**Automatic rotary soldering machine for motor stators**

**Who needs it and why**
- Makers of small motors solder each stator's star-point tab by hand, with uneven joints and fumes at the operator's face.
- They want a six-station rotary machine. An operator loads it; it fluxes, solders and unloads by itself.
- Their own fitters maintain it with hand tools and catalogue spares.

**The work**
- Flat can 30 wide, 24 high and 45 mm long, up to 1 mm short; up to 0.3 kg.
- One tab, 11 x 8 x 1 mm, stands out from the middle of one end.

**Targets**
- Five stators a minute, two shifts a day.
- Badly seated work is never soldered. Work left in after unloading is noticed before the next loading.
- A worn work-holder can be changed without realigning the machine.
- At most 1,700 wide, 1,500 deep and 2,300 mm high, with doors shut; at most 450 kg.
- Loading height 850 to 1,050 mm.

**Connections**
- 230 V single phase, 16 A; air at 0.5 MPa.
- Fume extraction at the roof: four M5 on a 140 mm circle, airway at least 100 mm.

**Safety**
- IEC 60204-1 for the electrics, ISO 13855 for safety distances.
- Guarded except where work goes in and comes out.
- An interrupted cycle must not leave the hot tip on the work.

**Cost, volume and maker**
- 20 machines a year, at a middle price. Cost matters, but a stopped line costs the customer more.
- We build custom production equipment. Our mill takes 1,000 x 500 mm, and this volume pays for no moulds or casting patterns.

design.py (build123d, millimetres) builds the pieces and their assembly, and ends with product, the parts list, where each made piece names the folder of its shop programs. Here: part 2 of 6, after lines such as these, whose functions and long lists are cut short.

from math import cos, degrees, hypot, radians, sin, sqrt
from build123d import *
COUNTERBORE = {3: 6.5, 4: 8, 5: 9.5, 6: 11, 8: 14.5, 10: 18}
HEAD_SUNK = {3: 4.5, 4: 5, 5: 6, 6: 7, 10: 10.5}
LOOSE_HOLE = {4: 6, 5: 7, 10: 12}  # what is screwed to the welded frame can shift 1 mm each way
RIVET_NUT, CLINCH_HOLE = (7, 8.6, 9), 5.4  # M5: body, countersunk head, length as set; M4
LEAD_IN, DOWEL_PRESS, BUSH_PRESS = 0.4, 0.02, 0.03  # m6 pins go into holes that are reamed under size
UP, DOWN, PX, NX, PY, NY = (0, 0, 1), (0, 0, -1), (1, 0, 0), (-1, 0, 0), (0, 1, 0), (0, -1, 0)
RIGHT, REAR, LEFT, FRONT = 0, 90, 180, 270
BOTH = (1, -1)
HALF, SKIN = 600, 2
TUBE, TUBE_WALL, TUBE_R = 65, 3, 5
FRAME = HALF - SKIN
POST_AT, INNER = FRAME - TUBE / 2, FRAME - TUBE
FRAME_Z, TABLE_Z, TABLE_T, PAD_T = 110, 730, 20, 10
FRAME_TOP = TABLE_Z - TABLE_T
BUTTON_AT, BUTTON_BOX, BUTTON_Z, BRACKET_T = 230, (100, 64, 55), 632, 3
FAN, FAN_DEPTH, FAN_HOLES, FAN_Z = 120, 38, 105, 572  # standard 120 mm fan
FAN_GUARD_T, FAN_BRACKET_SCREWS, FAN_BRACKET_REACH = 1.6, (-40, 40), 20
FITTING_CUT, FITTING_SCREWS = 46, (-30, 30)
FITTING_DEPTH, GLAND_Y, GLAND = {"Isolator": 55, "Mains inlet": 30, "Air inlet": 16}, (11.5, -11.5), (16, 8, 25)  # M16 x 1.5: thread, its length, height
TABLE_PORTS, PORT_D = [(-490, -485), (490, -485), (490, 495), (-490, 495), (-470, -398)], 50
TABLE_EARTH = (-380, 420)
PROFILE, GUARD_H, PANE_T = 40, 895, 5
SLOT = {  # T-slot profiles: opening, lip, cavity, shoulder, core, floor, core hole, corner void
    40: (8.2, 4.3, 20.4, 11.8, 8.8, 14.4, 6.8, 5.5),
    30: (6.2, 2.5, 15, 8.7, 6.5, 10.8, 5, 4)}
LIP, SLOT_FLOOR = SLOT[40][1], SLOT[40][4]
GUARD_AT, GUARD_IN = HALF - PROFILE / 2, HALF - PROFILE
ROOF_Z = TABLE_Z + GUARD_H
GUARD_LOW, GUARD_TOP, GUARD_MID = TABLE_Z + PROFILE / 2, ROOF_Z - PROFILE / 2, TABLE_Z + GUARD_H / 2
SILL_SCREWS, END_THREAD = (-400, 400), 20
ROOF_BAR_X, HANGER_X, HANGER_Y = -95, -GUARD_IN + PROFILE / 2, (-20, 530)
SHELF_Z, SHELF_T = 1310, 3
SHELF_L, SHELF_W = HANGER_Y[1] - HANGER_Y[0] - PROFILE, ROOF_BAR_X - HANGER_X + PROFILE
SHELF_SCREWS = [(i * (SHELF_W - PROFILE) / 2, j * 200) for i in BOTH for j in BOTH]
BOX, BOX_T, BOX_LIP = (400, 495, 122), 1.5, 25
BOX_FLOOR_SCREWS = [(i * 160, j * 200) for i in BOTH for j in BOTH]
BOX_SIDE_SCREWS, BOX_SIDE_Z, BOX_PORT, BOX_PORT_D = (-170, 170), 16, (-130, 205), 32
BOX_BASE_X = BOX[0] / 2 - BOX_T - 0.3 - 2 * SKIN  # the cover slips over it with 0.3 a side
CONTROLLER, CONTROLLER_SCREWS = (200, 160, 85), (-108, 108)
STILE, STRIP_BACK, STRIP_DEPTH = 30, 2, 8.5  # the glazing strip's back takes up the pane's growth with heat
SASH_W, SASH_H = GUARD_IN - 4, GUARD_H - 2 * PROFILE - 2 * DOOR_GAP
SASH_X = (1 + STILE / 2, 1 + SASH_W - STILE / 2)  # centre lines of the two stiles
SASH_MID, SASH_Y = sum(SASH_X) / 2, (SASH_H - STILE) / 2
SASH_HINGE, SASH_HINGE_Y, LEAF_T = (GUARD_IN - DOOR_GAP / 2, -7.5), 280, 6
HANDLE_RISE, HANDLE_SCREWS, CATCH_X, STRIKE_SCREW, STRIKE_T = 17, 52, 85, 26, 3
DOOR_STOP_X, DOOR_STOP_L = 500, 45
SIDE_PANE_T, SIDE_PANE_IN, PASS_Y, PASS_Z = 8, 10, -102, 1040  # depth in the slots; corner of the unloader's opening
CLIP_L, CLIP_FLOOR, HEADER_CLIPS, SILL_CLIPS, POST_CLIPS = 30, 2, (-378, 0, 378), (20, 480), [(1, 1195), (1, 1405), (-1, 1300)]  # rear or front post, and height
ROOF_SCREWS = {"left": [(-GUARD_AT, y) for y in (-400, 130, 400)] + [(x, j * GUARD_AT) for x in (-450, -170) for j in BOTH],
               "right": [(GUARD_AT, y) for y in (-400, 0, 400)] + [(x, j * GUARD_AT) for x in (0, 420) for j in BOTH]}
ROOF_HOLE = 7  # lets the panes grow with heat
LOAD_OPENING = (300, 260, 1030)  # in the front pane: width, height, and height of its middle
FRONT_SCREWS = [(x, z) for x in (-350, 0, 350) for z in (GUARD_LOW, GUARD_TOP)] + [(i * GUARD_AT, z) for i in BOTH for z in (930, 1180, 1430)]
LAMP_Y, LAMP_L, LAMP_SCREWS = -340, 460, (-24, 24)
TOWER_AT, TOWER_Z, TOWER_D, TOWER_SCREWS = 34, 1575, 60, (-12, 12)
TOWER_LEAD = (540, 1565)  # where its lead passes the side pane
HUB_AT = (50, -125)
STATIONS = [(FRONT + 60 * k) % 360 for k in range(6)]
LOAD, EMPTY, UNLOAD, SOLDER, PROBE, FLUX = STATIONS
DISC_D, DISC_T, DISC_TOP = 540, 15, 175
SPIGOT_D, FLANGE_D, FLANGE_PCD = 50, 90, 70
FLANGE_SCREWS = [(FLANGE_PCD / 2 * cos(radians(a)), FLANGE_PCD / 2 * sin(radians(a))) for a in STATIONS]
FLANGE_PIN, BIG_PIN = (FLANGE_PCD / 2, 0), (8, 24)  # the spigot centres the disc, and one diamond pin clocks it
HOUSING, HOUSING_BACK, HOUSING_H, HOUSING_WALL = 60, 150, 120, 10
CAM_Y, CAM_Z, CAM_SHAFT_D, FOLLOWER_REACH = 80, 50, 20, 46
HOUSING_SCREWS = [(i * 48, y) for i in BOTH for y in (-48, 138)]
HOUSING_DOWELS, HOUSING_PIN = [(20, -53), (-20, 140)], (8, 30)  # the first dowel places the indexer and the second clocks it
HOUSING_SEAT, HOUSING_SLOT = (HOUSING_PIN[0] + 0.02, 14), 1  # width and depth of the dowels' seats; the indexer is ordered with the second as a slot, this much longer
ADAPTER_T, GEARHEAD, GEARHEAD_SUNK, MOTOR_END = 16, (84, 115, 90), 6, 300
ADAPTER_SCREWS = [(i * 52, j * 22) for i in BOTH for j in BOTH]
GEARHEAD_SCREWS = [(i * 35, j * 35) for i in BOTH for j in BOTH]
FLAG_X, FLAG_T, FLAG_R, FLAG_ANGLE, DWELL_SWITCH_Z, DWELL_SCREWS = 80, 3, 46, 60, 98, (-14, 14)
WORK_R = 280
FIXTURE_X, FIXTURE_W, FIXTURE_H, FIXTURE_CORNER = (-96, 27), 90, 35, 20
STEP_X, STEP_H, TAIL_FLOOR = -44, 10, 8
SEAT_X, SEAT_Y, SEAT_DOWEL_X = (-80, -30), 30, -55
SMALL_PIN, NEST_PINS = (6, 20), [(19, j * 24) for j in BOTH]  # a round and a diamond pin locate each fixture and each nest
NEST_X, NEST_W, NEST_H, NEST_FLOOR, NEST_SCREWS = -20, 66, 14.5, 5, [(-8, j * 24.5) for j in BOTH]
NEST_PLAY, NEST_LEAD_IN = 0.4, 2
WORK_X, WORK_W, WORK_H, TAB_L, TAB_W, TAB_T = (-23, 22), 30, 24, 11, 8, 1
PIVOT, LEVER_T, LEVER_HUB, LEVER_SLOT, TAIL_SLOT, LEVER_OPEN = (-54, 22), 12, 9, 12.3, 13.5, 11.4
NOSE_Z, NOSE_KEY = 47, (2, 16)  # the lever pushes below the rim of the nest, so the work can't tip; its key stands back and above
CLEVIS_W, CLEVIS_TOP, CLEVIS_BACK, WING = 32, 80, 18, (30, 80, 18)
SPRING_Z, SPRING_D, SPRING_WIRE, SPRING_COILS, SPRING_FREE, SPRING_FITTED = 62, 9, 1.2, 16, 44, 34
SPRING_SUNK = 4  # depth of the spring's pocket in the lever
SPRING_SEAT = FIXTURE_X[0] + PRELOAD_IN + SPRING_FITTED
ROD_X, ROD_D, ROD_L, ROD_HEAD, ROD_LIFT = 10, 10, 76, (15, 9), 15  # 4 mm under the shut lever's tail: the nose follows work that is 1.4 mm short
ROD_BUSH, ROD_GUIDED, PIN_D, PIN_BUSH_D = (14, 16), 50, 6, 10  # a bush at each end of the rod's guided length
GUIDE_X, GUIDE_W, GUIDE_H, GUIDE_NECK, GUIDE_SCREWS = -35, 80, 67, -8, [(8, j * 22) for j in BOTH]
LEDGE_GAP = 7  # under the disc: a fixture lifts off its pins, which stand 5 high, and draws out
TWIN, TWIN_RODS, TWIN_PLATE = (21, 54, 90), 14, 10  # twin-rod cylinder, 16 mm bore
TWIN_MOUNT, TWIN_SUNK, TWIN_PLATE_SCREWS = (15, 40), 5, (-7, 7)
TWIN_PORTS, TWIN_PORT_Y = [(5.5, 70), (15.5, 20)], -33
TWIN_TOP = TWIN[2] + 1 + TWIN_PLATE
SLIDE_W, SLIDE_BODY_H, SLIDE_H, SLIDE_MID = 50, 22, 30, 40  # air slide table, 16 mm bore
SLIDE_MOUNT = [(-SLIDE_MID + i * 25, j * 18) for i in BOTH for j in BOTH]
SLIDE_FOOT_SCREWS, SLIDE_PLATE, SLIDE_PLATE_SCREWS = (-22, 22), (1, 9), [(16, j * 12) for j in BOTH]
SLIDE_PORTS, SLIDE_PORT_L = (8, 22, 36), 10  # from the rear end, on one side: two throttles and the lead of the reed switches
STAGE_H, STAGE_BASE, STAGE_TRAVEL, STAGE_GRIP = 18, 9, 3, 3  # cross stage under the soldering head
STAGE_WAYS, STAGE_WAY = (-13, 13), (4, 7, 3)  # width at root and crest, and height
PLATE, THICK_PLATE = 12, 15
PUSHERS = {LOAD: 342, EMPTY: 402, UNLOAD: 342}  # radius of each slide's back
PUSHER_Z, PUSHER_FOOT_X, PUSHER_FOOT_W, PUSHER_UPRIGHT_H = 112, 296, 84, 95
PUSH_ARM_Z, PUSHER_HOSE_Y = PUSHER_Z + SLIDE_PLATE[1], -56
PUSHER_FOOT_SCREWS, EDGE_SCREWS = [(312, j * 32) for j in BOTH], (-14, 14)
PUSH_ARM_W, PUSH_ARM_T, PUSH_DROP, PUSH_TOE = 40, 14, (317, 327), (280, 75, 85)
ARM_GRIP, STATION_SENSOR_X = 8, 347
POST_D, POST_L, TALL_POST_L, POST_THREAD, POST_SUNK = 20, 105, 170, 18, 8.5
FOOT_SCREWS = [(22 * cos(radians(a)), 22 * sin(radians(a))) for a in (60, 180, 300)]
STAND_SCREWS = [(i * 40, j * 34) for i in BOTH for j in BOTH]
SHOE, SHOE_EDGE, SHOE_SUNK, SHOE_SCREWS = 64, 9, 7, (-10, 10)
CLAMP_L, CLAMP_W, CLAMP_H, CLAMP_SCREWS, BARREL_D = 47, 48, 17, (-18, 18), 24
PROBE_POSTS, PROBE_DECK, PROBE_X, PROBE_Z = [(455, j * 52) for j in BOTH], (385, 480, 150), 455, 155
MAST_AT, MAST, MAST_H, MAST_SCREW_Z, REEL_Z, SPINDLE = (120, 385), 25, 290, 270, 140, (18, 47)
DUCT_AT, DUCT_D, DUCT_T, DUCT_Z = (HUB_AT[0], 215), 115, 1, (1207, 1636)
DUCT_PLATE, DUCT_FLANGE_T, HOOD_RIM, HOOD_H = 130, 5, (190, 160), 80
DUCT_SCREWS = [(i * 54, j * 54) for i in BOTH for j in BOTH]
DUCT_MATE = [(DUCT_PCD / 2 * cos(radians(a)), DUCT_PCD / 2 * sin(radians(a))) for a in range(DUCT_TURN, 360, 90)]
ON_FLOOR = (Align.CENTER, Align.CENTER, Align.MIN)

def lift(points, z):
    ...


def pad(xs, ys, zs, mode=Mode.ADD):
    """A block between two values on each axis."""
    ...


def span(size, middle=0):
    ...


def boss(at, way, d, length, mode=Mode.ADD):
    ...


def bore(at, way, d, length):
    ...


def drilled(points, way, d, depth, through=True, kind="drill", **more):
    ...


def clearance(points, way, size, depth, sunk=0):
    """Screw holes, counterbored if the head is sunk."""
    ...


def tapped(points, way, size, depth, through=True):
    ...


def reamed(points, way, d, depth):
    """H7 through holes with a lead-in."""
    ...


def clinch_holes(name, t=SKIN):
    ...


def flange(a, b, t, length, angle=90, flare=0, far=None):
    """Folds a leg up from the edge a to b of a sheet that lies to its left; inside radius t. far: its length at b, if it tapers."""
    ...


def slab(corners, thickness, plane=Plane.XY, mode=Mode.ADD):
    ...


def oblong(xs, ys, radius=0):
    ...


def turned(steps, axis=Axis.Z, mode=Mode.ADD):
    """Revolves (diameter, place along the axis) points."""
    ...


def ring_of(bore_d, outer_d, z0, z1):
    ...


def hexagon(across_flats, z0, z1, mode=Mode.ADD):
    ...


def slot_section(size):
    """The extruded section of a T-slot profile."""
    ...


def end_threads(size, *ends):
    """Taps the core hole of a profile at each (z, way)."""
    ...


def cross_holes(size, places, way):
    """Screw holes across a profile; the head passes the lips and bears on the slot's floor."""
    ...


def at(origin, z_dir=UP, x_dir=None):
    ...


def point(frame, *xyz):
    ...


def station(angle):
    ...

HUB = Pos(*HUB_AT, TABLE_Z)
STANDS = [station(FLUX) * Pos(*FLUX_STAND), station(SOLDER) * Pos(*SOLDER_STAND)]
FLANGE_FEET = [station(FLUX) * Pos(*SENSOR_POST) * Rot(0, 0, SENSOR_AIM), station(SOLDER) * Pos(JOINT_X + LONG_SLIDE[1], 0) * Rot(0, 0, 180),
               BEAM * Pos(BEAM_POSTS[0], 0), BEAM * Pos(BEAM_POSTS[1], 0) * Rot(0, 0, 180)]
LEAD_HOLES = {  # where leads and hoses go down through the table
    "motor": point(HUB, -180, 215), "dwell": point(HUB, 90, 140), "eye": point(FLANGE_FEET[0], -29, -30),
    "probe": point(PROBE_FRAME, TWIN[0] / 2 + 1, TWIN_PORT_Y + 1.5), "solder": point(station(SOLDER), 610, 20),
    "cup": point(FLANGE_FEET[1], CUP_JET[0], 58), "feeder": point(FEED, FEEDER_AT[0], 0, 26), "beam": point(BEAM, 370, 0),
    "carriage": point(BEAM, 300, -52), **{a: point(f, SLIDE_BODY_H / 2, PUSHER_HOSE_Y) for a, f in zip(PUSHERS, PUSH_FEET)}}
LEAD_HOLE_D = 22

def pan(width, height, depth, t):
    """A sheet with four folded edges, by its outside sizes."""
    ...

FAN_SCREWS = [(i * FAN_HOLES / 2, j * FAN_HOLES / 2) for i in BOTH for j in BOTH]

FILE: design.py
def make_fan_bracket():
    t = BRACKET_T
    top = FRAME_TOP - TUBE - FAN_Z - 2 * t
    with BuildPart() as p:
        slab([(-FAN / 2, -FAN / 2, 5), (FAN / 2, -FAN / 2, 5), (FAN / 2, top), (-FAN / 2, top)], t)
        flange((FAN / 2, top), (-FAN / 2, top), t, FAN_BRACKET_REACH + 8)
        drilled([(0, 0, t)], DOWN, FAN - 10, t)
        clearance(lift(FAN_SCREWS, t), DOWN, 4, t)
        clearance([(x, top + t, t + FAN_BRACKET_REACH) for x in FAN_BRACKET_SCREWS], PY, 5, t)
    return p.part


def make_fan():
    with BuildPart() as p:
        slab(oblong(span(FAN), span(FAN), 6), FAN_DEPTH)
        bore((0, 0, 0), UP, FAN - 5, FAN_DEPTH)
        boss((0, 0, 0), UP, 46, FAN_DEPTH - 2)
        with Locations((0, 0, 1.5)), PolarLocations(40, 4):
            Box(38, 5, 3)
        with Locations((0, 0, FAN_DEPTH / 2 + 1)), PolarLocations(38, 7):
            Box(34, 30, 1.5, rotation=(50, 0, 0))
        clearance(lift(FAN_SCREWS, 0), UP, 4, FAN_DEPTH)
    return p.part


def make_fan_guard():
    with BuildPart() as p:
        for d in range(44, FAN, 14):
            turned(ring_of(d - FAN_GUARD_T, d + FAN_GUARD_T, 0, FAN_GUARD_T))
        boss((0, 0, 0), UP, 32, FAN_GUARD_T)
        with PolarLocations(44, 4, 45):
            Box(58, 3, FAN_GUARD_T, align=ON_FLOOR)
        for x, y in FAN_SCREWS:
            boss((x, y, 0), UP, 10, FAN_GUARD_T)
        clearance(lift(FAN_SCREWS, 0), UP, 4, FAN_GUARD_T)
    return p.part


def make_gauge():
    with BuildPart() as p:
        boss((0, -10, 28), PY, 42, 22)
        boss((0, 0, 28), PY, 10, 22)
        hexagon(12, 0, 9)
        boss((0, 0, 0), DOWN, 5, RIVET_NUT[2])
    return p.part


def fitting(name):
    """Bezel and closed body of a unit that goes into the rear cover."""
    slab(oblong(span(76), span(60), 5), 4, Plane.XY.offset(-4))
    slab(oblong(span(FITTING_CUT - 1), span(FITTING_CUT - 1), 3), FITTING_DEPTH[name])
    clearance([(x, 0, -4) for x in FITTING_SCREWS], UP, 4, 4)
    for y in GLAND_Y if name != "Air inlet" else ():
        bore((0, y, FITTING_DEPTH[name]), DOWN, GLAND[0], GLAND[1] + 3)


def make_isolator():
    with BuildPart() as p:
        fitting("Isolator")
        boss((0, 0, -4), DOWN, 42, 8)
        pad(span(10), span(42), (-26, -12))
    return p.part


def make_mains_inlet():
    with BuildPart() as p:
        fitting("Mains inlet")
        turned(ring_of(43, 47, -28, -4))
        for x, y in ((-8, 4), (8, 4), (0, -9)):
            boss((x, y, -4), DOWN, 5, 20)
    return p.part


def make_air_inlet():
    with BuildPart() as p:
        fitting("Air inlet")
        hexagon(17, -12, -4)
        turned(ring_of(7, 13, -28, -12))  # G1/4 plug
    return p.part


def make_table_plate():
    def under(frame, points):
        return [(*point(frame, x, y)[:2], TABLE_T) for x, y in points]

    corners = [(i * POST_AT, j * POST_AT, TABLE_T) for i in BOTH for j in BOTH]
    with BuildPart() as p:
        slab(oblong(span(2 * HALF), span(2 * HALF), 2), TABLE_T)
        drilled(lift(TABLE_PORTS, TABLE_T), DOWN, PORT_D, TABLE_T)
        drilled([(x, y, TABLE_T) for x, y, _ in LEAD_HOLES.values()], DOWN, LEAD_HOLE_D, TABLE_T)
        drilled(corners, DOWN, LOOSE_HOLE[10], TABLE_T)
        drilled(corners, DOWN, COUNTERBORE[10], HEAD_SUNK[10], through=False, kind="counterbore")
        clearance(under(HUB, HOUSING_SCREWS) + under(station(PROBE), PROBE_POSTS) + [(*MAST_AT, TABLE_T)], DOWN, 8, TABLE_T)
        reamed(under(HUB, HOUSING_DOWELS), DOWN, HOUSING_PIN[0] - DOWEL_PRESS, TABLE_T)
        tapped([(*TABLE_EARTH, 0)], UP, 4, 11, through=False)
        for side in (RIGHT, REAR, LEFT, FRONT):
            tapped(under(Rot(0, 0, side), [(GUARD_AT, y) for y in SILL_SCREWS]), DOWN, 8, TABLE_T)
        for angle in PUSHERS:
            tapped(under(station(angle), PUSHER_FOOT_SCREWS), DOWN, 6, TABLE_T)
        for stand in STANDS:
            tapped(under(stand, STAND_SCREWS), DOWN, 6, TABLE_T)
        for foot in FLANGE_FEET:
            tapped(under(foot, FOOT_SCREWS), DOWN, 5, TABLE_T)
    return p.part


def make_lead_bush():
    """Snaps into the table; its collar keeps solder and flux out of the hole."""
    d = LEAD_HOLE_D
    with BuildPart() as p:
        turned([(d - 4, -TABLE_T - 3), (d - 1, -TABLE_T - 3), (d + 1.2, -TABLE_T), (d, -TABLE_T), (d, 0), (d + 4, 0), (d + 4, 3), (d - 1, 5), (d - 4, 5)])
    return p.part


# ================================================================ guard
RAIL_ENDS = (-GUARD_IN, UP), (GUARD_IN, DOWN)


def make_guard_post():
    with BuildPart() as p:
        extrude(slot_section(PROFILE), GUARD_H)
        for z in (PROFILE / 2, GUARD_H - PROFILE / 2):  # for the key of the corner screws
            drilled([(PROFILE / 2, 0, z)], NX, 7, PROFILE)
            drilled([(0, PROFILE / 2, z)], NY, 7, PROFILE)
    return p.part


def make_sill():
    with BuildPart() as p:
        extrude(slot_section(PROFILE), GUARD_IN, both=True)
        end_threads(PROFILE, *RAIL_ENDS)
        cross_holes(PROFILE, SILL_SCREWS, NY)
    return p.part


def make_side_header():
    with BuildPart() as p:
        extrude(slot_section(PROFILE), GUARD_IN, both=True)
        end_threads(PROFILE, *RAIL_ENDS)
    return p.part


def make_cross_header():
    with BuildPart() as p:
        extrude(slot_section(PROFILE), GUARD_IN, both=True)
        end_threads(PROFILE, *RAIL_ENDS)
        cross_holes(PROFILE, [ROOF_BAR_X], NX)
    return p.part


def make_roof_bar():
    with BuildPart() as p:
        extrude(slot_section(PROFILE), GUARD_IN, both=True)
        end_threads(PROFILE, *RAIL_ENDS)
        cross_holes(PROFILE, [-y for y in HANGER_Y], NY)
    return p.part


HANGER_Z = SHELF_Z - PROFILE


def hanger(length):
    """The screw of the shelf's rail goes in from either side."""
    extrude(slot_section(PROFILE), length)
    cross_holes(PROFILE, [PROFILE / 2], PY)
    drilled([(0, PROFILE / 2, PROFILE / 2)], NY, COUNTERBORE[8], LIP + 1, through=False, kind="counterbore")


def make_long_hanger():
    with BuildPart() as p:
        hanger(ROOF_Z - HANGER_Z)
        clearance([(PROFILE / 2, 0, GUARD_TOP - HANGER_Z)], NX, 6, PROFILE)
        drilled([(PROFILE / 2, 0, GUARD_TOP - HANGER_Z)], NX, COUNTERBORE[8], LIP + 1, through=False, kind="counterbore")
    return p.part


def make_short_hanger():
    with BuildPart() as p:
        hanger(ROOF_Z - SHELF_Z)
        end_threads(PROFILE, (ROOF_Z - SHELF_Z, DOWN))
    return p.part


def make_shelf_rail():
    with BuildPart() as p:
        extrude(slot_section(PROFILE), SHELF_L / 2, both=True)
        end_threads(PROFILE, (-SHELF_L / 2, UP), (SHELF_L / 2, DOWN))
    return p.part


def make_shelf():
    with BuildPart() as p:
        slab(oblong(span(SHELF_W), span(SHELF_L - 1), 3), SHELF_T)
        clearance(lift(SHELF_SCREWS, SHELF_T), DOWN, 5, SHELF_T)
        clinch_holes("Shelf", SHELF_T)
        drilled([(*BOX_PORT, SHELF_T)], DOWN, BOX_PORT_D, SHELF_T)
    return p.part


def make_box_base():
    x, y = BOX_BASE_X, BOX[1] / 2 - 8
    with BuildPart() as p:
        slab(oblong((-x, x), (-y, y)), SKIN)
        for i in BOTH:
            flange((i * x, -i * y), (i * x, i * y), SKIN, BOX_LIP - 2 * SKIN)
        clinch_holes("Box base")
        clearance(lift(BOX_FLOOR_SCREWS, SKIN), DOWN, 4, SKIN)
        clearance([(s, 0, SKIN) for s in CONTROLLER_SCREWS], DOWN, 4, SKIN)
        drilled([(*BOX_PORT, SKIN)], DOWN, BOX_PORT_D, SKIN)
    return p.part


def make_box_cover():
    with BuildPart() as p:
        pan(*BOX, BOX_T)
        for i in BOTH:
            clearance([(i * BOX[0] / 2, s, BOX[2] - BOX_SIDE_Z) for s in BOX_SIDE_SCREWS], (-i, 0, 0), 4, BOX_T)
    return p.part


def make_heater_controller():
    w, d, h = CONTROLLER
    with BuildPart() as p:
        slab(oblong(span(w), span(d), 4), h)
        pad(span(w + 32), span(40), (0, 4))
        pad(span(80, -40), (-d / 2, -d / 2 + 1.5), (40, 70), Mode.SUBTRACT)
        clearance([(s, 0, 4) for s in CONTROLLER_SCREWS], DOWN, 4, 4)
    return p.part


def make_grommet():
    """Snaps in from above, through the box's floor and the shelf."""
    with BuildPart() as p:
        turned([(BOX_PORT_D - 5, -SHELF_T - 3), (BOX_PORT_D - 1, -SHELF_T - 3), (BOX_PORT_D + 1.2, -SHELF_T), (BOX_PORT_D, -SHELF_T),
                (BOX_PORT_D, SKIN), (BOX_PORT_D + 6, SKIN), (BOX_PORT_D + 6, SKIN + 2), (BOX_PORT_D - 5, SKIN + 2)])
    return p.part


def make_stile():
    with BuildPart() as p:
        extrude(slot_section(STILE), SASH_H / 2, both=True)
        cross_holes(STILE, (-SASH_Y, SASH_Y), NX)
    return p.part


def make_sash_rail():
    half = SASH_W / 2 - STILE
    with BuildPart() as p:
        extrude(slot_section(STILE), half, both=True)
        end_threads(STILE, (-half, UP), (half, DOWN))
    return p.part


def in_sash(inset):
    """The outline that lies so far inside the floors of a door's slots."""
    rim = STILE + 2 * (SLOT[STILE][4] + inset)
    return oblong(span(SASH_W - rim), span(SASH_H - rim), 3)


def make_sash_pane():
    with BuildPart() as p:
        slab(in_sash(STRIP_BACK), PANE_T)
    return p.part


def make_glazing_strip():
    """A rubber channel round the pane, as fitted: the slot squeezes its 0.8 lips to 0.6."""
    t = SLOT[STILE][0]
    around = Plane.XY.offset((PANE_T - t) / 2)
    with BuildPart() as p:
        slab(in_sash(0), t, around)
        slab(in_sash(STRIP_DEPTH), t, around, Mode.SUBTRACT)
        slab(in_sash(STRIP_BACK), PANE_T, mode=Mode.SUBTRACT)
    return p.part


def make_side_pane():
    """x toward the front, y up from the middle of the guard. Its edges are notched for the clips and for the sill's screw."""
    x, y = GUARD_IN + SIDE_PANE_IN, GUARD_H / 2 - PROFILE + SIDE_PANE_IN
    along, across = CLIP_L + 8, 2 * (SIDE_PANE_IN + CLIP_FLOOR)
    notches = ([(span(along, -s), span(across, j * y)) for j, places in zip(BOTH, (HEADER_CLIPS, SILL_CLIPS)) for s in places]
               + [(span(across, -j * x), span(along, z - GUARD_MID)) for j, z in POST_CLIPS] + [(span(22, -SILL_SCREWS[1]), span(SIDE_PANE_IN, -y))])
    with BuildPart() as p:
        slab([(-x, -y, 2), (-PASS_Y, -y, 2), (-PASS_Y, PASS_Z - GUARD_MID, 6), (x, PASS_Z - GUARD_MID, 2), (x, y, 2), (-x, y, 2)], SIDE_PANE_T)
        for xs, ys in notches:
            slab(oblong(xs, ys, 3.5), SIDE_PANE_T, mode=Mode.SUBTRACT)
        drilled([(-TOWER_LEAD[0], TOWER_LEAD[1] - GUARD_MID, SIDE_PANE_T)], DOWN, 8, SIDE_PANE_T)
    return p.part


def make_pane_clip():
    """x along the slot, y out from the pane, z out of the slot."""
    with BuildPart() as p:
        pad(span(CLIP_L), span(SLOT[PROFILE][0], -SIDE_PANE_T / 2), (-LIP, 0))
        pad(span(CLIP_L), (-SIDE_PANE_T - 4, 12), (0, 16))
        pad(span(CLIP_L), (-SIDE_PANE_T, 0), (CLIP_FLOOR, 16), Mode.SUBTRACT)
    return p.part


def make_left_roof():
    with BuildPart() as p:
        slab(oblong((-HALF, ROOF_BAR_X - 0.5), span(2 * HALF), 2), PANE_T)
        drilled(lift(ROOF_SCREWS["left"], PANE_T), DOWN, ROOF_HOLE, PANE_T)
    return p.part


def make_right_roof():
    with BuildPart() as p:
        slab(oblong((ROOF_BAR_X + 0.5, HALF), span(2 * HALF), 2), PANE_T)
        drilled(lift(ROOF_SCREWS["right"] + [(DUCT_AT[0] + x, DUCT_AT[1] + y) for x, y in DUCT_SCREWS + DUCT_MATE], PANE_T), DOWN, ROOF_HOLE, PANE_T)
        drilled([(*DUCT_AT, PANE_T)], DOWN, DUCT_D + 5, PANE_T)
    return p.part


def make_front_pane():
    """x to the right, y up from the middle of the guard. Work is loaded through its opening."""
    width, height, middle = LOAD_OPENING
    with BuildPart() as p:
        slab(oblong(span(2 * FRAME), span(GUARD_H - 2), 2), PANE_T)
        slab(oblong(span(width, HUB_AT[0]), span(height, middle - GUARD_MID), 15), PANE_T, mode=Mode.SUBTRACT)
        drilled([(x, z - GUARD_MID, PANE_T) for x, z in FRONT_SCREWS], DOWN, ROOF_HOLE, PANE_T)
    return p.part


def make_sash_hinge():
    """Fixed half, about its pin along y."""
    face, screw = -SASH_HINGE[1], GUARD_AT - SASH_HINGE[0]
    with BuildPart() as p:
        pad((8, screw + 12), span(48), (face - LEAF_T, face))
        pad(span(8, screw), (10, 22), (face, face + 2))  # tongue in the slot
        for j in BOTH:
            boss((0, j * 10.2, 0), (0, j, 0), 14, 13.8)
            pad((0, 8), (j * 10.2, j * 24), (face - LEAF_T, face - 1))
        boss((0, -11, 0), PY, 6, 22)
        clearance([(screw, 0, face - LEAF_T)], UP, 5, LEAF_T)
    return p.part


def make_sash_hinge_leaf():
    face, screw = -SASH_HINGE[1], SASH_X[1] - SASH_HINGE[0]
    with BuildPart() as p:
        pad((screw - 12, -8), span(48), (face - LEAF_T, face))
        pad(span(6, screw), (10, 22), (face, face + 2))
        boss((0, -10, 0), PY, 14, 20)
        pad((-8, 0), span(20), (face - LEAF_T, face - 1))
        bore((0, -10, 0), PY, 6.1, 20)
        clearance([(screw, 0, face - LEAF_T)], UP, 4, LEAF_T)
    return p.part


def make_sash_handle():
    with BuildPart() as p:
        half = [(HANDLE_SCREWS + 9, 0), (HANDLE_SCREWS + 9, -LEAF_T), (45, -LEAF_T), (42, -40, 12)]
        inner = [(34, 0), (32, -28, 6)]
        corners = half + [(-c[0], *c[1:]) for c in half[::-1] + inner] + inner[::-1]
        slab(corners, 20, Plane.YZ.offset(-10))
        clearance([(0, j * HANDLE_SCREWS, -LEAF_T) for j in BOTH], UP, 4, LEAF_T)
    return p.part


def make_door_switch():
    """On the sill's inner face: y up from its slot, z into the machine."""
    with BuildPart() as p:
        pad(span(28), (-12, 46), (0, LEAF_T))
        pad(span(28), (27, 46), (STILE + STRIKE_T - PROFILE, 14))
        clearance([(0, 0, LEAF_T)], DOWN, 5, LEAF_T)
    return p.part


def make_door_stop():
    """On the sill's inner face: y up from its slot, z into the machine. Its lip ends 0.5 behind the shut door."""
    top, lip = PROFILE / 2, STILE + 0.5 - PROFILE
    with BuildPart() as p:
        slab([(-12, 0), (top, 0), (top, lip), (top + 10, lip), (top + 10, LEAF_T, 3), (-12, LEAF_T)], DOOR_STOP_L, Plane.YZ.offset(-DOOR_STOP_L / 2))
        clearance([(0, 0, LEAF_T)], DOWN, 5, LEAF_T)
    return p.part


def make_door_strike():
    with BuildPart() as p:
        slab(oblong((-STRIKE_SCREW - 14, STRIKE_SCREW + 14), span(20), 3), STRIKE_T)
        clearance([(STRIKE_SCREW, 0, STRIKE_T)], DOWN, 4, STRIKE_T)
    return p.part


def make_slot_nut(size, thread):
    """Hammer nut under the lips of a profile whose face is z = 0."""
    opening, lip = SLOT[size][:2]
    length, height = (16, 4.5) if size == PROFILE else (11, 3.3)
    across = opening - 0.3
    with BuildPart() as p:
        pad(span(length), span(across), (-lip - height, -lip))
        boss((0, 0, -lip), UP, across - 0.1, lip - 0.6)
        tapped([(0, 0, -0.6)], DOWN, thread, lip + height - 0.6)
    return p.part


def make_lamp():
    with BuildPart() as p:
        pad(span(24), span(64), (-LEAF_T, 0))
        pad(span(LAMP_L), span(22), (-14, -LEAF_T))
        boss((-LAMP_L / 2, 0, -26), PX, 16, LAMP_L)
        for i in BOTH:
            pad((i * (LAMP_L / 2 - 12), i * LAMP_L / 2), span(22), (-40, -LEAF_T))
        clearance([(0, y, -LEAF_T) for y in LAMP_SCREWS], UP, 5, LEAF_T)
    return p.part


TOWER_TIERS = {"base": (233, 321), "green": (321, 366), "middle": (366, 411), "red": (411, 456), "cap": (456, 486)}
TOWER_RIM = TOWER_D + 6


def make_tower_foot():
    with BuildPart() as p:
        pad((0, LEAF_T), span(24), span(44))
        pad((LEAF_T, TOWER_AT), span(14), span(14))
        boss((TOWER_AT, 0, -18), UP, 30, 36)
        clearance([(LEAF_T, 0, z) for z in TOWER_SCREWS], NX, 5, LEAF_T)
        for z in TOWER_SCREWS:
            bore((LEAF_T, 0, z), PX, 10, 50)
    return p.part


def make_tower_pole():
    z0, z1 = TOWER_TIERS["base"]
    with BuildPart() as p:
        turned([(0, 18), (12, 18), (12, z0 - 6), (22, z0 - 6), (22, z0), (48, z0 + 14), (48, z0 + 18), (TOWER_D, z0 + 37), (TOWER_D, z1), (0, z1)])
        for d, z in ((56, z0 + 14), (TOWER_RIM, z0 + 37)):
            boss((0, 0, z), UP, d, 4)
    return p.part


def make_tower_tier(tier):
    z0, z1 = TOWER_TIERS[tier]
    with BuildPart() as p:
        turned([(0, z0), (TOWER_RIM, z0), (TOWER_RIM, z0 + 3), (TOWER_D, z0 + 4), (TOWER_D, z1), (0, z1)])
    return p.part


def make_tower_cap():
    """Its neck is the buzzer's opening."""
    z0, z1 = TOWER_TIERS["cap"]
    with BuildPart() as p:
        turned([(0, z0), (TOWER_RIM, z0), (TOWER_RIM, z0 + 3), (TOWER_D, z0 + 8), (44, z0 + 12), (44, z1 - 8), (TOWER_D + 2, z1 - 6), (TOWER_D + 2, z1 - 2), (TOWER_D - 4, z1), (0, z1)])
    return p.part


def make_duct():
    with BuildPart() as p:
        turned(ring_of(DUCT_D - 2 * DUCT_T, DUCT_D, 0, DUCT_Z[1] - DUCT_Z[0]))
    return p.part


def make_duct_flange():
    with BuildPart() as p:
        slab(oblong(span(DUCT_PLATE), span(DUCT_PLATE), 6), DUCT_FLANGE_T)
        drilled([(0, 0, 0)], UP, DUCT_D + 0.4, DUCT_FLANGE_T)
        tapped(lift(DUCT_SCREWS + DUCT_MATE, DUCT_FLANGE_T), DOWN, 5, DUCT_FLANGE_T)
    return p.part


def make_duct_ring():
    with BuildPart() as p:
        slab(oblong(span(DUCT_PLATE), span(DUCT_PLATE), 6), SKIN)
        drilled([(0, 0, 0)], UP, DUCT_D + 1, SKIN)
        clearance(lift(DUCT_SCREWS + DUCT_MATE, 0), UP, 5, SKIN)
    return p.part


def make_hood():  # the welds that close its corners are not drawn
    """Mouth up."""
    flat = DUCT_PLATE - 4 * DUCT_T
    runs = [(rim - DUCT_PLATE) / 2 for rim in HOOD_RIM]
    corners = oblong(span(flat), span(flat))
    with BuildPart() as p:
        slab(corners, DUCT_T)
        for k, (a, b) in enumerate(zip(corners, corners[1:] + corners[:1])):
            run, flare = (runs[1], runs[0]) if k % 2 == 0 else runs
            flange(a, b, DUCT_T, round(hypot(run, HOOD_H)), round(Vector(run, HOOD_H).get_angle(Vector(1, 0))), flare)
        drilled([(0, 0, 0)], UP, DUCT_D - 2 * DUCT_T, DUCT_T)
    return p.part

# ================================================================ indexer (bought), gearmotor and disc
def make_indexer_housing():
    inner = HOUSING - HOUSING_WALL
    hole, slot = (Vector(xy) for xy in HOUSING_DOWELS)
    seat_w, seat_depth = HOUSING_SEAT
    with BuildPart() as p:
        slab(oblong(span(2 * HOUSING), (-HOUSING, HOUSING_BACK), 4), HOUSING_H)
        slab([(-34, -inner), (34, -inner), (inner, -34), (inner, 124), (34, 132), (34, HOUSING_BACK), (-34, HOUSING_BACK), (-34, 132), (-inner, 124), (-inner, -34)],
             HOUSING_H - 24, Plane.XY.offset(9), Mode.SUBTRACT)
        pad((-34, 34), (132, HOUSING_BACK), (0, 30))
        pad((-34, 34), (-HOUSING + 1, -inner + 4), (1, 30))
        for i in BOTH:
            boss((i * 34, CAM_Y, CAM_Z), (i, 0, 0), 66, HOUSING - 34)
        bore((-HOUSING, CAM_Y, CAM_Z), PX, 52, 2 * HOUSING)
        boss((0, 0, 0), UP, 66, 28)
        bore((0, 0, 12), UP, 52, 16)
        boss((0, 0, 94), UP, 84, HOUSING_H - 94)
        bore((0, 0, 94), UP, 68, HOUSING_H - 94)
        slab(oblong(span(72), (62, 140), 8), 3, Plane.XY.offset(HOUSING_H - 3), Mode.SUBTRACT)
        tapped(lift(HOUSING_SCREWS, 0), UP, 8, 18, through=False)
        drilled([hole], UP, seat_w, seat_depth, through=False)
        with BuildSketch(Plane(origin=slot, x_dir=slot - hole, z_dir=UP)):  # the slot points at the hole, so it takes up the error in the dowels' distance
            SlotCenterToCenter(HOUSING_SLOT, seat_w)
        extrude(amount=seat_depth, mode=Mode.SUBTRACT)
        tapped([(-HOUSING, CAM_Y + y, CAM_Z + z) for y, z in ADAPTER_SCREWS], PX, 6, 13)
        tapped([(HOUSING, CAM_Y + y, DWELL_SWITCH_Z) for y in DWELL_SCREWS], NX, 4, HOUSING_WALL)
    return p.part


def make_indexer_lid():
    with BuildPart() as p:
        pad(span(88), (0, 4), (20, HOUSING_H - 5))
        for x in (-39, 39):
            for z in (26, 68, 110):
                boss((x, 4, z), PY, 7, 4)
    return p.part


def bolt_heads(pcd, z, count):
    with Locations((0, 0, z)), PolarLocations(pcd / 2, count, 45):
        Cylinder(3.5, 3, align=ON_FLOOR)


def make_output_cover():
    with BuildPart() as p:
        turned([(44, -7), (68, -7), (68, 0), (104, 0), (104, 12), (55, 12), (55, 4), (44, 4)])
        bolt_heads(92, 12, 6)
    return p.part


def make_eccentric_cover():
    with BuildPart() as p:
        turned([(24, -10), (52, -10), (52, 0), (76, 0), (76, 6), (35, 6), (35, -1), (24, -1)])
        bolt_heads(64, 6, 4)
    return p.part


def make_seal(shaft, outer, width):
    with BuildPart() as p:
        turned([(shaft, 0), (shaft + 4, 0), (shaft + 4, width - 2), (outer - 3, width - 2), (outer - 3, 0), (outer, 0), (outer, width), (shaft, width)])
    return p.part


def make_bearing_cup(shaft, outer, width):
    with BuildPart() as p:
        turned([(outer - 5, 0), (outer, 0), (outer, width), (outer - 12, width)])
    return p.part


def make_bearing_cone(shaft, outer, width):
    """Inner ring with its tapered rollers."""
    with BuildPart() as p:
        turned([(shaft, 0), (outer - 5.1, 0), (outer - 12.1, width), (shaft, width)])
    return p.part


def make_turret():
    under = DISC_TOP - DISC_T
    with BuildPart() as p:
        turned([(0, 13), (25, 13), (25, 28), (34, 28), (34, CAM_Z - 12), (60, CAM_Z - 12), (60, CAM_Z + 12), (48, CAM_Z + 12), (48, 94), (40, 94),
                (40, under - 20), (FLANGE_D, under - 20), (FLANGE_D, under), (SPIGOT_D - 0.02, under), (SPIGOT_D - 0.02, DISC_TOP + 2), (SPIGOT_D - 2, DISC_TOP + 3), (0, DISC_TOP + 3)])
        for a in STATIONS:
            way = (cos(radians(a)), sin(radians(a)), 0)
            boss(Vector(way) * 20 + Vector(0, 0, CAM_Z), way, 10, 14)
            boss(Vector(way) * 32 + Vector(0, 0, CAM_Z), way, 16, FOLLOWER_REACH - 32)
        tapped(lift(FLANGE_SCREWS, under), DOWN, 8, 20)
        drilled([(*FLANGE_PIN, under)], DOWN, BIG_PIN[0] + 0.02, 14, through=False)
    return p.part


GEARHEAD_Z, SHAFT_COLLAR = -HOUSING - ADAPTER_T, 14
COLLAR_SCREW = (-18, 0, -GEARHEAD[0] - SHAFT_COLLAR / 2)


def make_camshaft():
    """The globoidal cam is drawn at the root of its rib."""
    root = FOLLOWER_REACH + 1.5
    waist = [(2 * (CAM_Y - sqrt(root ** 2 - z * z)), z) for z in (-25, 0, 25)]
    with BuildPart() as p:
        end = GEARHEAD_Z - GEARHEAD[0] - SHAFT_COLLAR
        turned([(0, end), (CAM_SHAFT_D, end), (CAM_SHAFT_D, -50), (25, -50), (25, -34), (38, -34), (38, 34), (25, 34), (25, 50), (CAM_SHAFT_D, 50), (CAM_SHAFT_D, FLAG_X), (0, FLAG_X)])
        with BuildSketch(Plane.XZ):
            with BuildLine():
                ThreePointArc(*[(d / 2, z) for d, z in waist])
                Polyline((waist[2][0] / 2, 25), (0, 25), (0, -25), (waist[0][0] / 2, -25))
            make_face()
        revolve(axis=Axis.Z)
        pad(span(6), (0, CAM_SHAFT_D / 2 + 2.5), (end + 20, end + 80))  # DIN 6885 key
        tapped([(0, 0, FLAG_X)], DOWN, 6, 14, through=False)
    return p.part


def make_motor_adapter():
    with BuildPart() as p:
        slab(oblong(span(124), span(96), 6), ADAPTER_T)
        drilled([(0, 0, ADAPTER_T)], DOWN, 76.1, ADAPTER_T)  # pilots on the bearing cover
        clearance(lift(ADAPTER_SCREWS, ADAPTER_T), DOWN, 6, ADAPTER_T, sunk=HEAD_SUNK[6])
        tapped(lift(GEARHEAD_SCREWS, ADAPTER_T), DOWN, 6, ADAPTER_T)
    return p.part


def make_gearmotor():
    """z = 0 is its mounting face; the motor lies along x."""
    thick, length, side = GEARHEAD
    with BuildPart() as p:
        slab(oblong((-side / 2, length - side / 2), span(side), 6), thick, Plane.XY.offset(-thick))
        turned_at = (length - side / 2, 0, -thick / 2)
        boss(turned_at, PX, 80, MOTOR_END - CAM_Y - turned_at[0])
        with Locations(at((turned_at[0] + 50, 0, -thick / 2), PX)), PolarLocations(40, 16):
            Box(6, 3, 90)
        boss((MOTOR_END - CAM_Y - 45, 0, -thick / 2), PX, 86, 45)  # brake and fan cowl
        pad((110, 160), (-18, 28), (-thick - 34, -thick + 8))
        bore((0, 0, 0), DOWN, 36.1, thick)
        clearance(lift(GEARHEAD_SCREWS, -thick), UP, 6, thick, sunk=GEARHEAD_SUNK)
    return p.part


def make_gearmotor_shaft():
    with BuildPart() as p:
        end = -GEARHEAD[0] - SHAFT_COLLAR
        turned(ring_of(CAM_SHAFT_D + 0.02, 36, end, 0))
        pad(span(6.02), (0, CAM_SHAFT_D / 2 + 2.8), (end, 0), Mode.SUBTRACT)
        tapped([COLLAR_SCREW], PX, 5, 9)
    return p.part


def make_dwell_flag():
    """A sector that lies within the cam's dwell of 90 degrees."""
    x, y = (2 * FLAG_R * f(radians(FLAG_ANGLE / 2)) for f in (sin, cos))
    with BuildPart() as p:
        with BuildSketch():
            Circle(FLAG_R)
            Polygon((0, 0), (x, y), (-x, y), align=None, mode=Mode.INTERSECT)
            Circle(18)
        extrude(amount=FLAG_T)
        clearance([(0, 0, FLAG_T)], DOWN, 6, FLAG_T)
    return p.part


def make_dwell_switch():
    """Its head reaches in under the flag, 2 mm from it."""
    with BuildPart() as p:
        pad(span(18), span(18), (0, 18))
        pad(span(18), (-19, 0), (10, 18))
        pad(span(38), span(14), (0, 4))
        clearance([(x, 0, 4) for x in DWELL_SCREWS], DOWN, 4, 4)
    return p.part


def make_disc():
    def seats(points):
        return [point(Rot(0, 0, a), WORK_R + x, y, DISC_T) for a in STATIONS for x, y in points]

    with BuildPart() as p:
        Cylinder(DISC_D / 2, DISC_T, align=ON_FLOOR)
        reamed([(0, 0, DISC_T)], DOWN, SPIGOT_D, DISC_T)
        clearance(lift(FLANGE_SCREWS, DISC_T), DOWN, 8, DISC_T)
        reamed([(*FLANGE_PIN, DISC_T)], DOWN, BIG_PIN[0] - DOWEL_PRESS, DISC_T)
        tapped(seats([(x, j * SEAT_Y) for x in SEAT_X for j in BOTH]), DOWN, 6, DISC_T)
        reamed(seats([(SEAT_DOWEL_X, j * SEAT_Y) for j in BOTH]), DOWN, SMALL_PIN[0] - DOWEL_PRESS, DISC_T)
    return p.part


# ================================================================ fixture
def nose(x0, width, corner):
    """A plan with its two outer corners cut off."""
    x1, y = FIXTURE_X[1], width / 2
    return [(x0, -y), (x1 - corner, -y), (x1, corner - y), (x1, y - corner), (x1 - corner, y), (x0, y)]


def make_fixture_body():
    with BuildPart() as p:
        slab(nose(FIXTURE_X[0], FIXTURE_W, FIXTURE_CORNER), STEP_H)
        slab(nose(STEP_X, FIXTURE_W, FIXTURE_CORNER), FIXTURE_H)
        slab(oblong((STEP_X - 10, WORK_X[1] + 1), span(TAIL_SLOT), 6), FIXTURE_H, Plane.XY.offset(TAIL_FLOOR), Mode.SUBTRACT)
        drilled([(ROD_X, 0, FIXTURE_H)], DOWN, ROD_HEAD[0] + 2, FIXTURE_H)
        clearance([(SEAT_X[0], j * SEAT_Y, STEP_H) for j in BOTH], DOWN, 6, STEP_H)
        clearance(lift([(SEAT_X[1], j * SEAT_Y) for j in BOTH] + GUIDE_SCREWS, FIXTURE_H), DOWN, 6, FIXTURE_H, sunk=HEAD_SUNK[6])
        reamed([(SEAT_DOWEL_X, j * SEAT_Y, STEP_H) for j in BOTH], DOWN, SMALL_PIN[0] + 0.02, STEP_H)
        reamed(lift(NEST_PINS, FIXTURE_H), DOWN, SMALL_PIN[0] + 0.02, FIXTURE_H)
        tapped(lift(NEST_SCREWS, FIXTURE_H), DOWN, 4, 10, through=False)
    return p.part


NEST_SLOT = oblong((NEST_X - 10, WORK_X[1]), span(WORK_W + NEST_PLAY), 3.5)


def make_nest(lead_in=NEST_LEAD_IN):
    with BuildPart() as p:
        slab(nose(NEST_X, NEST_W, 8), NEST_H)
        slab(NEST_SLOT, NEST_H, Plane.XY.offset(NEST_FLOOR), Mode.SUBTRACT)
        if lead_in:
            rim = p.edges().group_by(Axis.Z)[-1].filter_by_position(Axis.X, NEST_X + 1, WORK_X[1] + 1).filter_by_position(Axis.Y, *span(WORK_W + 1))
            chamfer(rim, lead_in)
        clearance(lift(NEST_SCREWS, NEST_H), DOWN, 4, NEST_H, sunk=HEAD_SUNK[4])
        reamed(lift(NEST_PINS, NEST_H), DOWN, SMALL_PIN[0] - DOWEL_PRESS, NEST_H)
    return p.part


def make_stator():
    """The work: a flat motor can, with the tab on which its windings meet."""
    with BuildPart() as p:
        slab(oblong(span(WORK_W), span(WORK_H), 7), WORK_X[1] - WORK_X[0], Plane.YZ.offset(WORK_X[0]))
        fillet(p.faces().sort_by(Axis.X)[-1].edges(), 4)
        pad((WORK_X[1], WORK_X[1] + TAB_L), span(TAB_W), span(TAB_T))
    return p.part


def make_clevis():
    x0, wing_top = FIXTURE_X[0], STEP_H + WING[2]
    half = [(WING[1] / 2, STEP_H), (WING[1] / 2, wing_top), (CLEVIS_W / 2, wing_top, 8), (CLEVIS_W / 2, CLEVIS_TOP, 5)]
    with BuildPart() as p:
        slab(half + [(-c[0], *c[1:]) for c in half[::-1]], WING[0], Plane.YZ.offset(x0))
        slab([(-CLEVIS_W / 2, STEP_H), (CLEVIS_W / 2, STEP_H), half[-1], (-CLEVIS_W / 2, CLEVIS_TOP, 5)], STEP_X - 0.5 - x0, Plane.YZ.offset(x0))
        pad((x0 + CLEVIS_BACK, STEP_X), span(LEVER_SLOT), (0, CLEVIS_TOP), Mode.SUBTRACT)
        tapped([(x0, 0, SPRING_Z)], PX, 12, CLEVIS_BACK)
        reamed([(PIVOT[0], CLEVIS_W / 2, PIVOT[1])], NY, PIN_D - DOWEL_PRESS, CLEVIS_W)
        clearance([(SEAT_X[0], j * SEAT_Y, wing_top) for j in BOTH], DOWN, 6, WING[2])
    return p.part


def make_lever():
    """A bell crank about its pivot: the tail lies over the push rod, the nose bears on the work. The tab of reversed work lands on the key over the nose."""
    jaw, nose_x, back = NOSE_Z - PIVOT[1], WORK_X[0] - PIVOT[0], SPRING_SEAT - SPRING_SUNK - PIVOT[0]
    tail, top = ROD_X + 6 - PIVOT[0], SPRING_Z - PIVOT[1] + 10
    corners = [(-LEVER_HUB, -LEVER_HUB, 8), (tail, -LEVER_HUB, 2), (tail, -1, 2), (LEVER_HUB, 2, 5), (LEVER_HUB - 1, jaw - 6, 4.5),
               (nose_x, jaw - 6, 5.5), (nose_x, jaw + 0.5, 5.5), (nose_x - NOSE_KEY[0], jaw + NOSE_KEY[1], 2), (LEVER_HUB - 1, jaw + NOSE_KEY[1], 4.5),
               (LEVER_HUB - 1, top, 3), (back, top, 3), (back, 18, 10), (-LEVER_HUB, 8, 10)]
    with BuildPart() as p:
        slab(corners, LEVER_T, Plane.XY.offset(-LEVER_T / 2))
        reamed([(0, 0, LEVER_T / 2)], DOWN, PIN_BUSH_D, LEVER_T)
        drilled([(back, SPRING_Z - PIVOT[1], 0)], PX, SPRING_D + 0.5, SPRING_SUNK, through=False)
    return p.part


def make_bush(shaft, outer, length):
    """Its bore is that after pressing."""
    with BuildPart() as p:
        turned([(shaft + 0.04, 0), (outer - 0.6, 0), (outer + BUSH_PRESS, 0.5), (outer + BUSH_PRESS, length), (shaft + 0.04, length)])
    return p.part


def make_clamp_spring():
    with BuildPart() as p:
        turned(ring_of(SPRING_D - 2 * SPRING_WIRE, SPRING_D, 0, SPRING_FITTED))
    return p.part


def make_guide_block():
    with BuildPart() as p:
        slab(nose(GUIDE_X, GUIDE_W, 15), GUIDE_H - DISC_T - LEDGE_GAP, Plane.XY.offset(-GUIDE_H))
        slab(nose(GUIDE_NECK, GUIDE_W, 15), GUIDE_H, Plane.XY.offset(-GUIDE_H))
        reamed([(ROD_X, 0, 0)], DOWN, ROD_BUSH[0], GUIDE_H)
        drilled([(ROD_X, 0, -GUIDE_H)], UP, 18, ROD_LIFT, through=False, kind="counterbore")
        tapped(lift(GUIDE_SCREWS, 0), DOWN, 6, 15, through=False)
    return p.part


ROD_GROOVE = (8, -GUIDE_H - 1.3, -GUIDE_H)  # for a DIN 6799 clip, which ends the lift
ROD_RELIEF, CENTRE_HOLE = (9.4, -2, 0), (2.5, 2.2)  # the grinding wheel runs out in the relief
ROD_STEPS = [(ROD_D - 1.02, -ROD_L), (ROD_D - 0.02, 0.5 - ROD_L), (ROD_D - 0.02, 0), (ROD_HEAD[0], 0), (ROD_HEAD[0], ROD_HEAD[1] - 0.5), (ROD_HEAD[0] - 1, ROD_HEAD[1])]


def make_push_rod():
    with BuildPart() as p:
        turned([(0, CENTRE_HOLE[1] - ROD_L), (CENTRE_HOLE[0], -ROD_L), *ROD_STEPS, (0, ROD_HEAD[1])])
        for d, *ends in (ROD_GROOVE, ROD_RELIEF):
            turned(ring_of(d, ROD_D + 1, *ends), mode=Mode.SUBTRACT)
    return p.part


# ================================================================ bought cylinders and slides
def make_twin_cylinder(stroke):
    t, w, length = TWIN
    with BuildPart() as p:
        slab(oblong((0, t), span(w), 2), length)
        for j in BOTH:
            bore((t / 2, j * TWIN_RODS, length - 12), DOWN, 16, stroke + 12)
            bore((t / 2, j * TWIN_RODS, length), DOWN, 8.06, 12)
        for x, z in TWIN_PORTS:  # elbows with throttles
            boss((x, -w / 2, z + 8), NY, 8, 10)
            boss((x, TWIN_PORT_Y, z), UP, 7, 8)
        pad(span(5, t / 2), (-w / 2 - 3, -w / 2), (38, 62))  # reed switches
        clearance([(t, 0, z) for z in TWIN_MOUNT], NX, 5, t, sunk=TWIN_SUNK)
    return p.part


def make_twin_rods(stroke):
    t, w, length = TWIN
    with BuildPart() as p:
        slab(oblong((0.5, t - 0.5), span(w), 2), TWIN_PLATE, Plane.XY.offset(length + 1))
        for j in BOTH:
            boss((t / 2, j * TWIN_RODS, length + 1), DOWN, 8, stroke + 14)
            boss((t / 2, j * TWIN_RODS, length - 12 - stroke), DOWN, 15.94, 12)
        tapped([(t / 2, y, TWIN_TOP) for y in TWIN_PLATE_SCREWS], DOWN, 5, TWIN_PLATE)
    return p.part


def slide_ports(length):
    """The ends of a slide's two throttles, and where the lead of its reed switches leaves."""
    return [(x - length, SLIDE_W / 2 + SLIDE_PORT_L * (k < 2), SLIDE_BODY_H / 2) for k, x in enumerate(SLIDE_PORTS)]


def make_slide_body(length, stroke):
    """It works toward +x."""
    side = -SLIDE_W / 2
    with BuildPart() as p:
        pad((-length, 0), span(SLIDE_W), (0, SLIDE_BODY_H))
        for j in BOTH:
            pad((-length, 0), span(5, j * 9), (SLIDE_BODY_H, SLIDE_BODY_H + 3))
        for end in slide_ports(length)[:2]:
            boss(end, NY, 9, SLIDE_PORT_L)
        pad((-8, 0), (side - 10, side), (10, SLIDE_BODY_H))  # stroke adjuster
        pad((-8, 0), (side - 10, side - 0.5), (SLIDE_BODY_H, SLIDE_H))
        boss((6, side - 5.5, SLIDE_H - 4), NX, 6, 20)
        bore((-10, 0, SLIDE_BODY_H / 2), NX, 16, stroke + 10)
        bore((0, 0, SLIDE_BODY_H / 2), NX, 6.06, 10)
        tapped(lift(SLIDE_MOUNT, 0), UP, 5, 12, through=False)
    return p.part


def make_slide_table(length, stroke):
    under, (back, front) = SLIDE_BODY_H + 0.05, SLIDE_PLATE
    with BuildPart() as p:
        pad((-length, back), span(SLIDE_W), (under, SLIDE_H))
        for j in BOTH:
            pad((-length, back), span(5.1, j * 9), (under, under + 3), Mode.SUBTRACT)
        pad(SLIDE_PLATE, span(SLIDE_W), (2, SLIDE_H))
        pad((-22 - stroke, -14 - stroke), (-SLIDE_W / 2 - 10, -SLIDE_W / 2), (under + 0.5, SLIDE_H))  # meets the adjuster
        boss((back, 0, SLIDE_BODY_H / 2), NX, 6, stroke + 12)
        boss((-10 - stroke, 0, SLIDE_BODY_H / 2), NX, 15.94, 10)
        tapped([(x - SLIDE_MID, 0, SLIDE_H) for x in SLIDE_FOOT_SCREWS] + [(-SLIDE_MID, y, SLIDE_H) for y in CLAMP_SCREWS], DOWN, 5, SLIDE_H - under)
        tapped([(front, y, z) for z, y in SLIDE_PLATE_SCREWS], NX, 5, front - back)
    return p.part


def stage_guides(play=0, mode=Mode.ADD):
    """Two undercut ways along y; their balls are left out"""
    root, crest, height = STAGE_WAY
    for x in STAGE_WAYS:
        left, right = ([(x + i * (root / 2 + play), STAGE_BASE), (x + i * (crest / 2 + play), STAGE_BASE + height + play)] for i in (-1, 1))
        slab(right + left[::-1], SLIDE_W, Plane.XZ.offset(-SLIDE_W / 2), mode)


def make_cross_stage():
    """A lead screw moves its top along y, and a thumb screw locks it."""
    with BuildPart() as p:
        pad(span(SHOE), span(SLIDE_W), (0, STAGE_BASE))
        stage_guides()
        pad(span(8), span(8), (STAGE_BASE, STAGE_BASE + 3))
        boss((13, -SLIDE_W / 2, STAGE_BASE / 2), NY, 8, 18)
        boss((SHOE / 2, 0, STAGE_BASE / 2), PX, 8, 8)
        clearance([(0, y, STAGE_BASE) for y in CLAMP_SCREWS], DOWN, 5, STAGE_BASE, sunk=STAGE_BASE - STAGE_GRIP)
    return p.part


def make_cross_stage_top():
    under = STAGE_BASE + 0.02
    with BuildPart() as p:
        pad(span(SHOE), span(SLIDE_W), (under, STAGE_H))
        stage_guides(0.02, Mode.SUBTRACT)
        pad(span(9), span(8 + 2 * STAGE_TRAVEL), (under, under + 3.5), Mode.SUBTRACT)
        drilled([(0, y, STAGE_H) for y in CLAMP_SCREWS], DOWN, 10, STAGE_H - under)
        tapped([(x, 0, STAGE_H) for x in SLIDE_FOOT_SCREWS], DOWN, 5, STAGE_H - under)
    return p.part


# ================================================================ pushers: x = 0 at the slide's back
def make_pusher_foot(radius=PUSHERS[LOAD]):
    with BuildPart() as p:
        slab(oblong((PUSHER_FOOT_X - radius, 0), span(PUSHER_FOOT_W), 5), PLATE)
        clearance([(x - radius, y, PLATE) for x, y in PUSHER_FOOT_SCREWS], DOWN, 6, PLATE)
        clearance([(-PLATE / 2, y, 0) for y in EDGE_SCREWS], UP, 5, PLATE, sunk=HEAD_SUNK[5])
    return p.part


def make_long_pusher_foot():
    return make_pusher_foot(PUSHERS[EMPTY])


def edge_upright(height):
    """Stands on its edge, x from -PLATE to 0."""
    pad((-PLATE, 0), span(TWIN[1]), (0, height))
    tapped([(-PLATE / 2, y, 0) for y in EDGE_SCREWS], UP, 5, 12, through=False)


def make_pusher_upright():
    with BuildPart() as p:
        edge_upright(PUSHER_UPRIGHT_H)
        clearance([(-PLATE, y, PUSHER_Z - PLATE + x) for x, y in SLIDE_MOUNT], PX, 5, PLATE, sunk=HEAD_SUNK[5])
    return p.part


def make_push_arm(radius=PUSHERS[LOAD]):
    """z = 0 on the slide's end plate; its toe reaches in under the push rod."""
    x0, x1 = (x - radius for x in PUSH_DROP)
    toe, low, high = PUSH_TOE[0] - radius, *(z - PUSH_ARM_Z for z in PUSH_TOE[1:])
    with BuildPart() as p:
        slab([(toe, low), (x1, low, 3), (x1, 0, 7.5), (SLIDE_H, 0), (SLIDE_H, PUSH_ARM_T, 2), (x0, PUSH_ARM_T, 3), (x0, high, 7.5), (toe, high)],
             PUSH_ARM_W, Plane.XZ.offset(-PUSH_ARM_W / 2))
        clearance(lift(SLIDE_PLATE_SCREWS, PUSH_ARM_T), DOWN, 5, PUSH_ARM_T, sunk=PUSH_ARM_T - ARM_GRIP)
        tapped([(WORK_R + ROD_X - radius, 0, high)], DOWN, 8, high - low)
        if radius == PUSHERS[EMPTY]:
            clearance([(STATION_SENSOR_X - radius, 0, PUSH_ARM_T)], DOWN, 6, PUSH_ARM_T)
    return p.part


def make_long_push_arm():
    return make_push_arm(PUSHERS[EMPTY])


SENSOR_STUD = PUSH_ARM_T + 6
SENSOR_LEAN = 30  # of its beam, inward from upright


def make_station_sensor():
    """Lowered, it sees the nest's edge and tells that a fixture has arrived; raised, it looks past that edge at the tab of work that was left in."""
    with BuildPart() as p:
        turned([(0, -SENSOR_STUD), (6, -SENSOR_STUD), (6, 0), (20, 0), (20, 14), (14, 20), (0, 20)])
        boss((0, 0, 7), (-sin(radians(SENSOR_LEAN)), 0, cos(radians(SENSOR_LEAN))), 7, 15)
    return p.part


# ================================================================ stands
def post(length, d=POST_D):
    turned([(0, 0), (d - 1, 0), (d, 0.5), (d, length - 0.5), (d - 1, length), (0, length)])
    tapped([(0, 0, 0)], UP, 8, POST_THREAD, through=False)
    tapped([(0, 0, length)], DOWN, 8, POST_THREAD, through=False)


def make_post():
    with BuildPart() as p:
        post(POST_L)
    return p.part


def make_tall_post():
    with BuildPart() as p:
        post(TALL_POST_L)
    return p.part
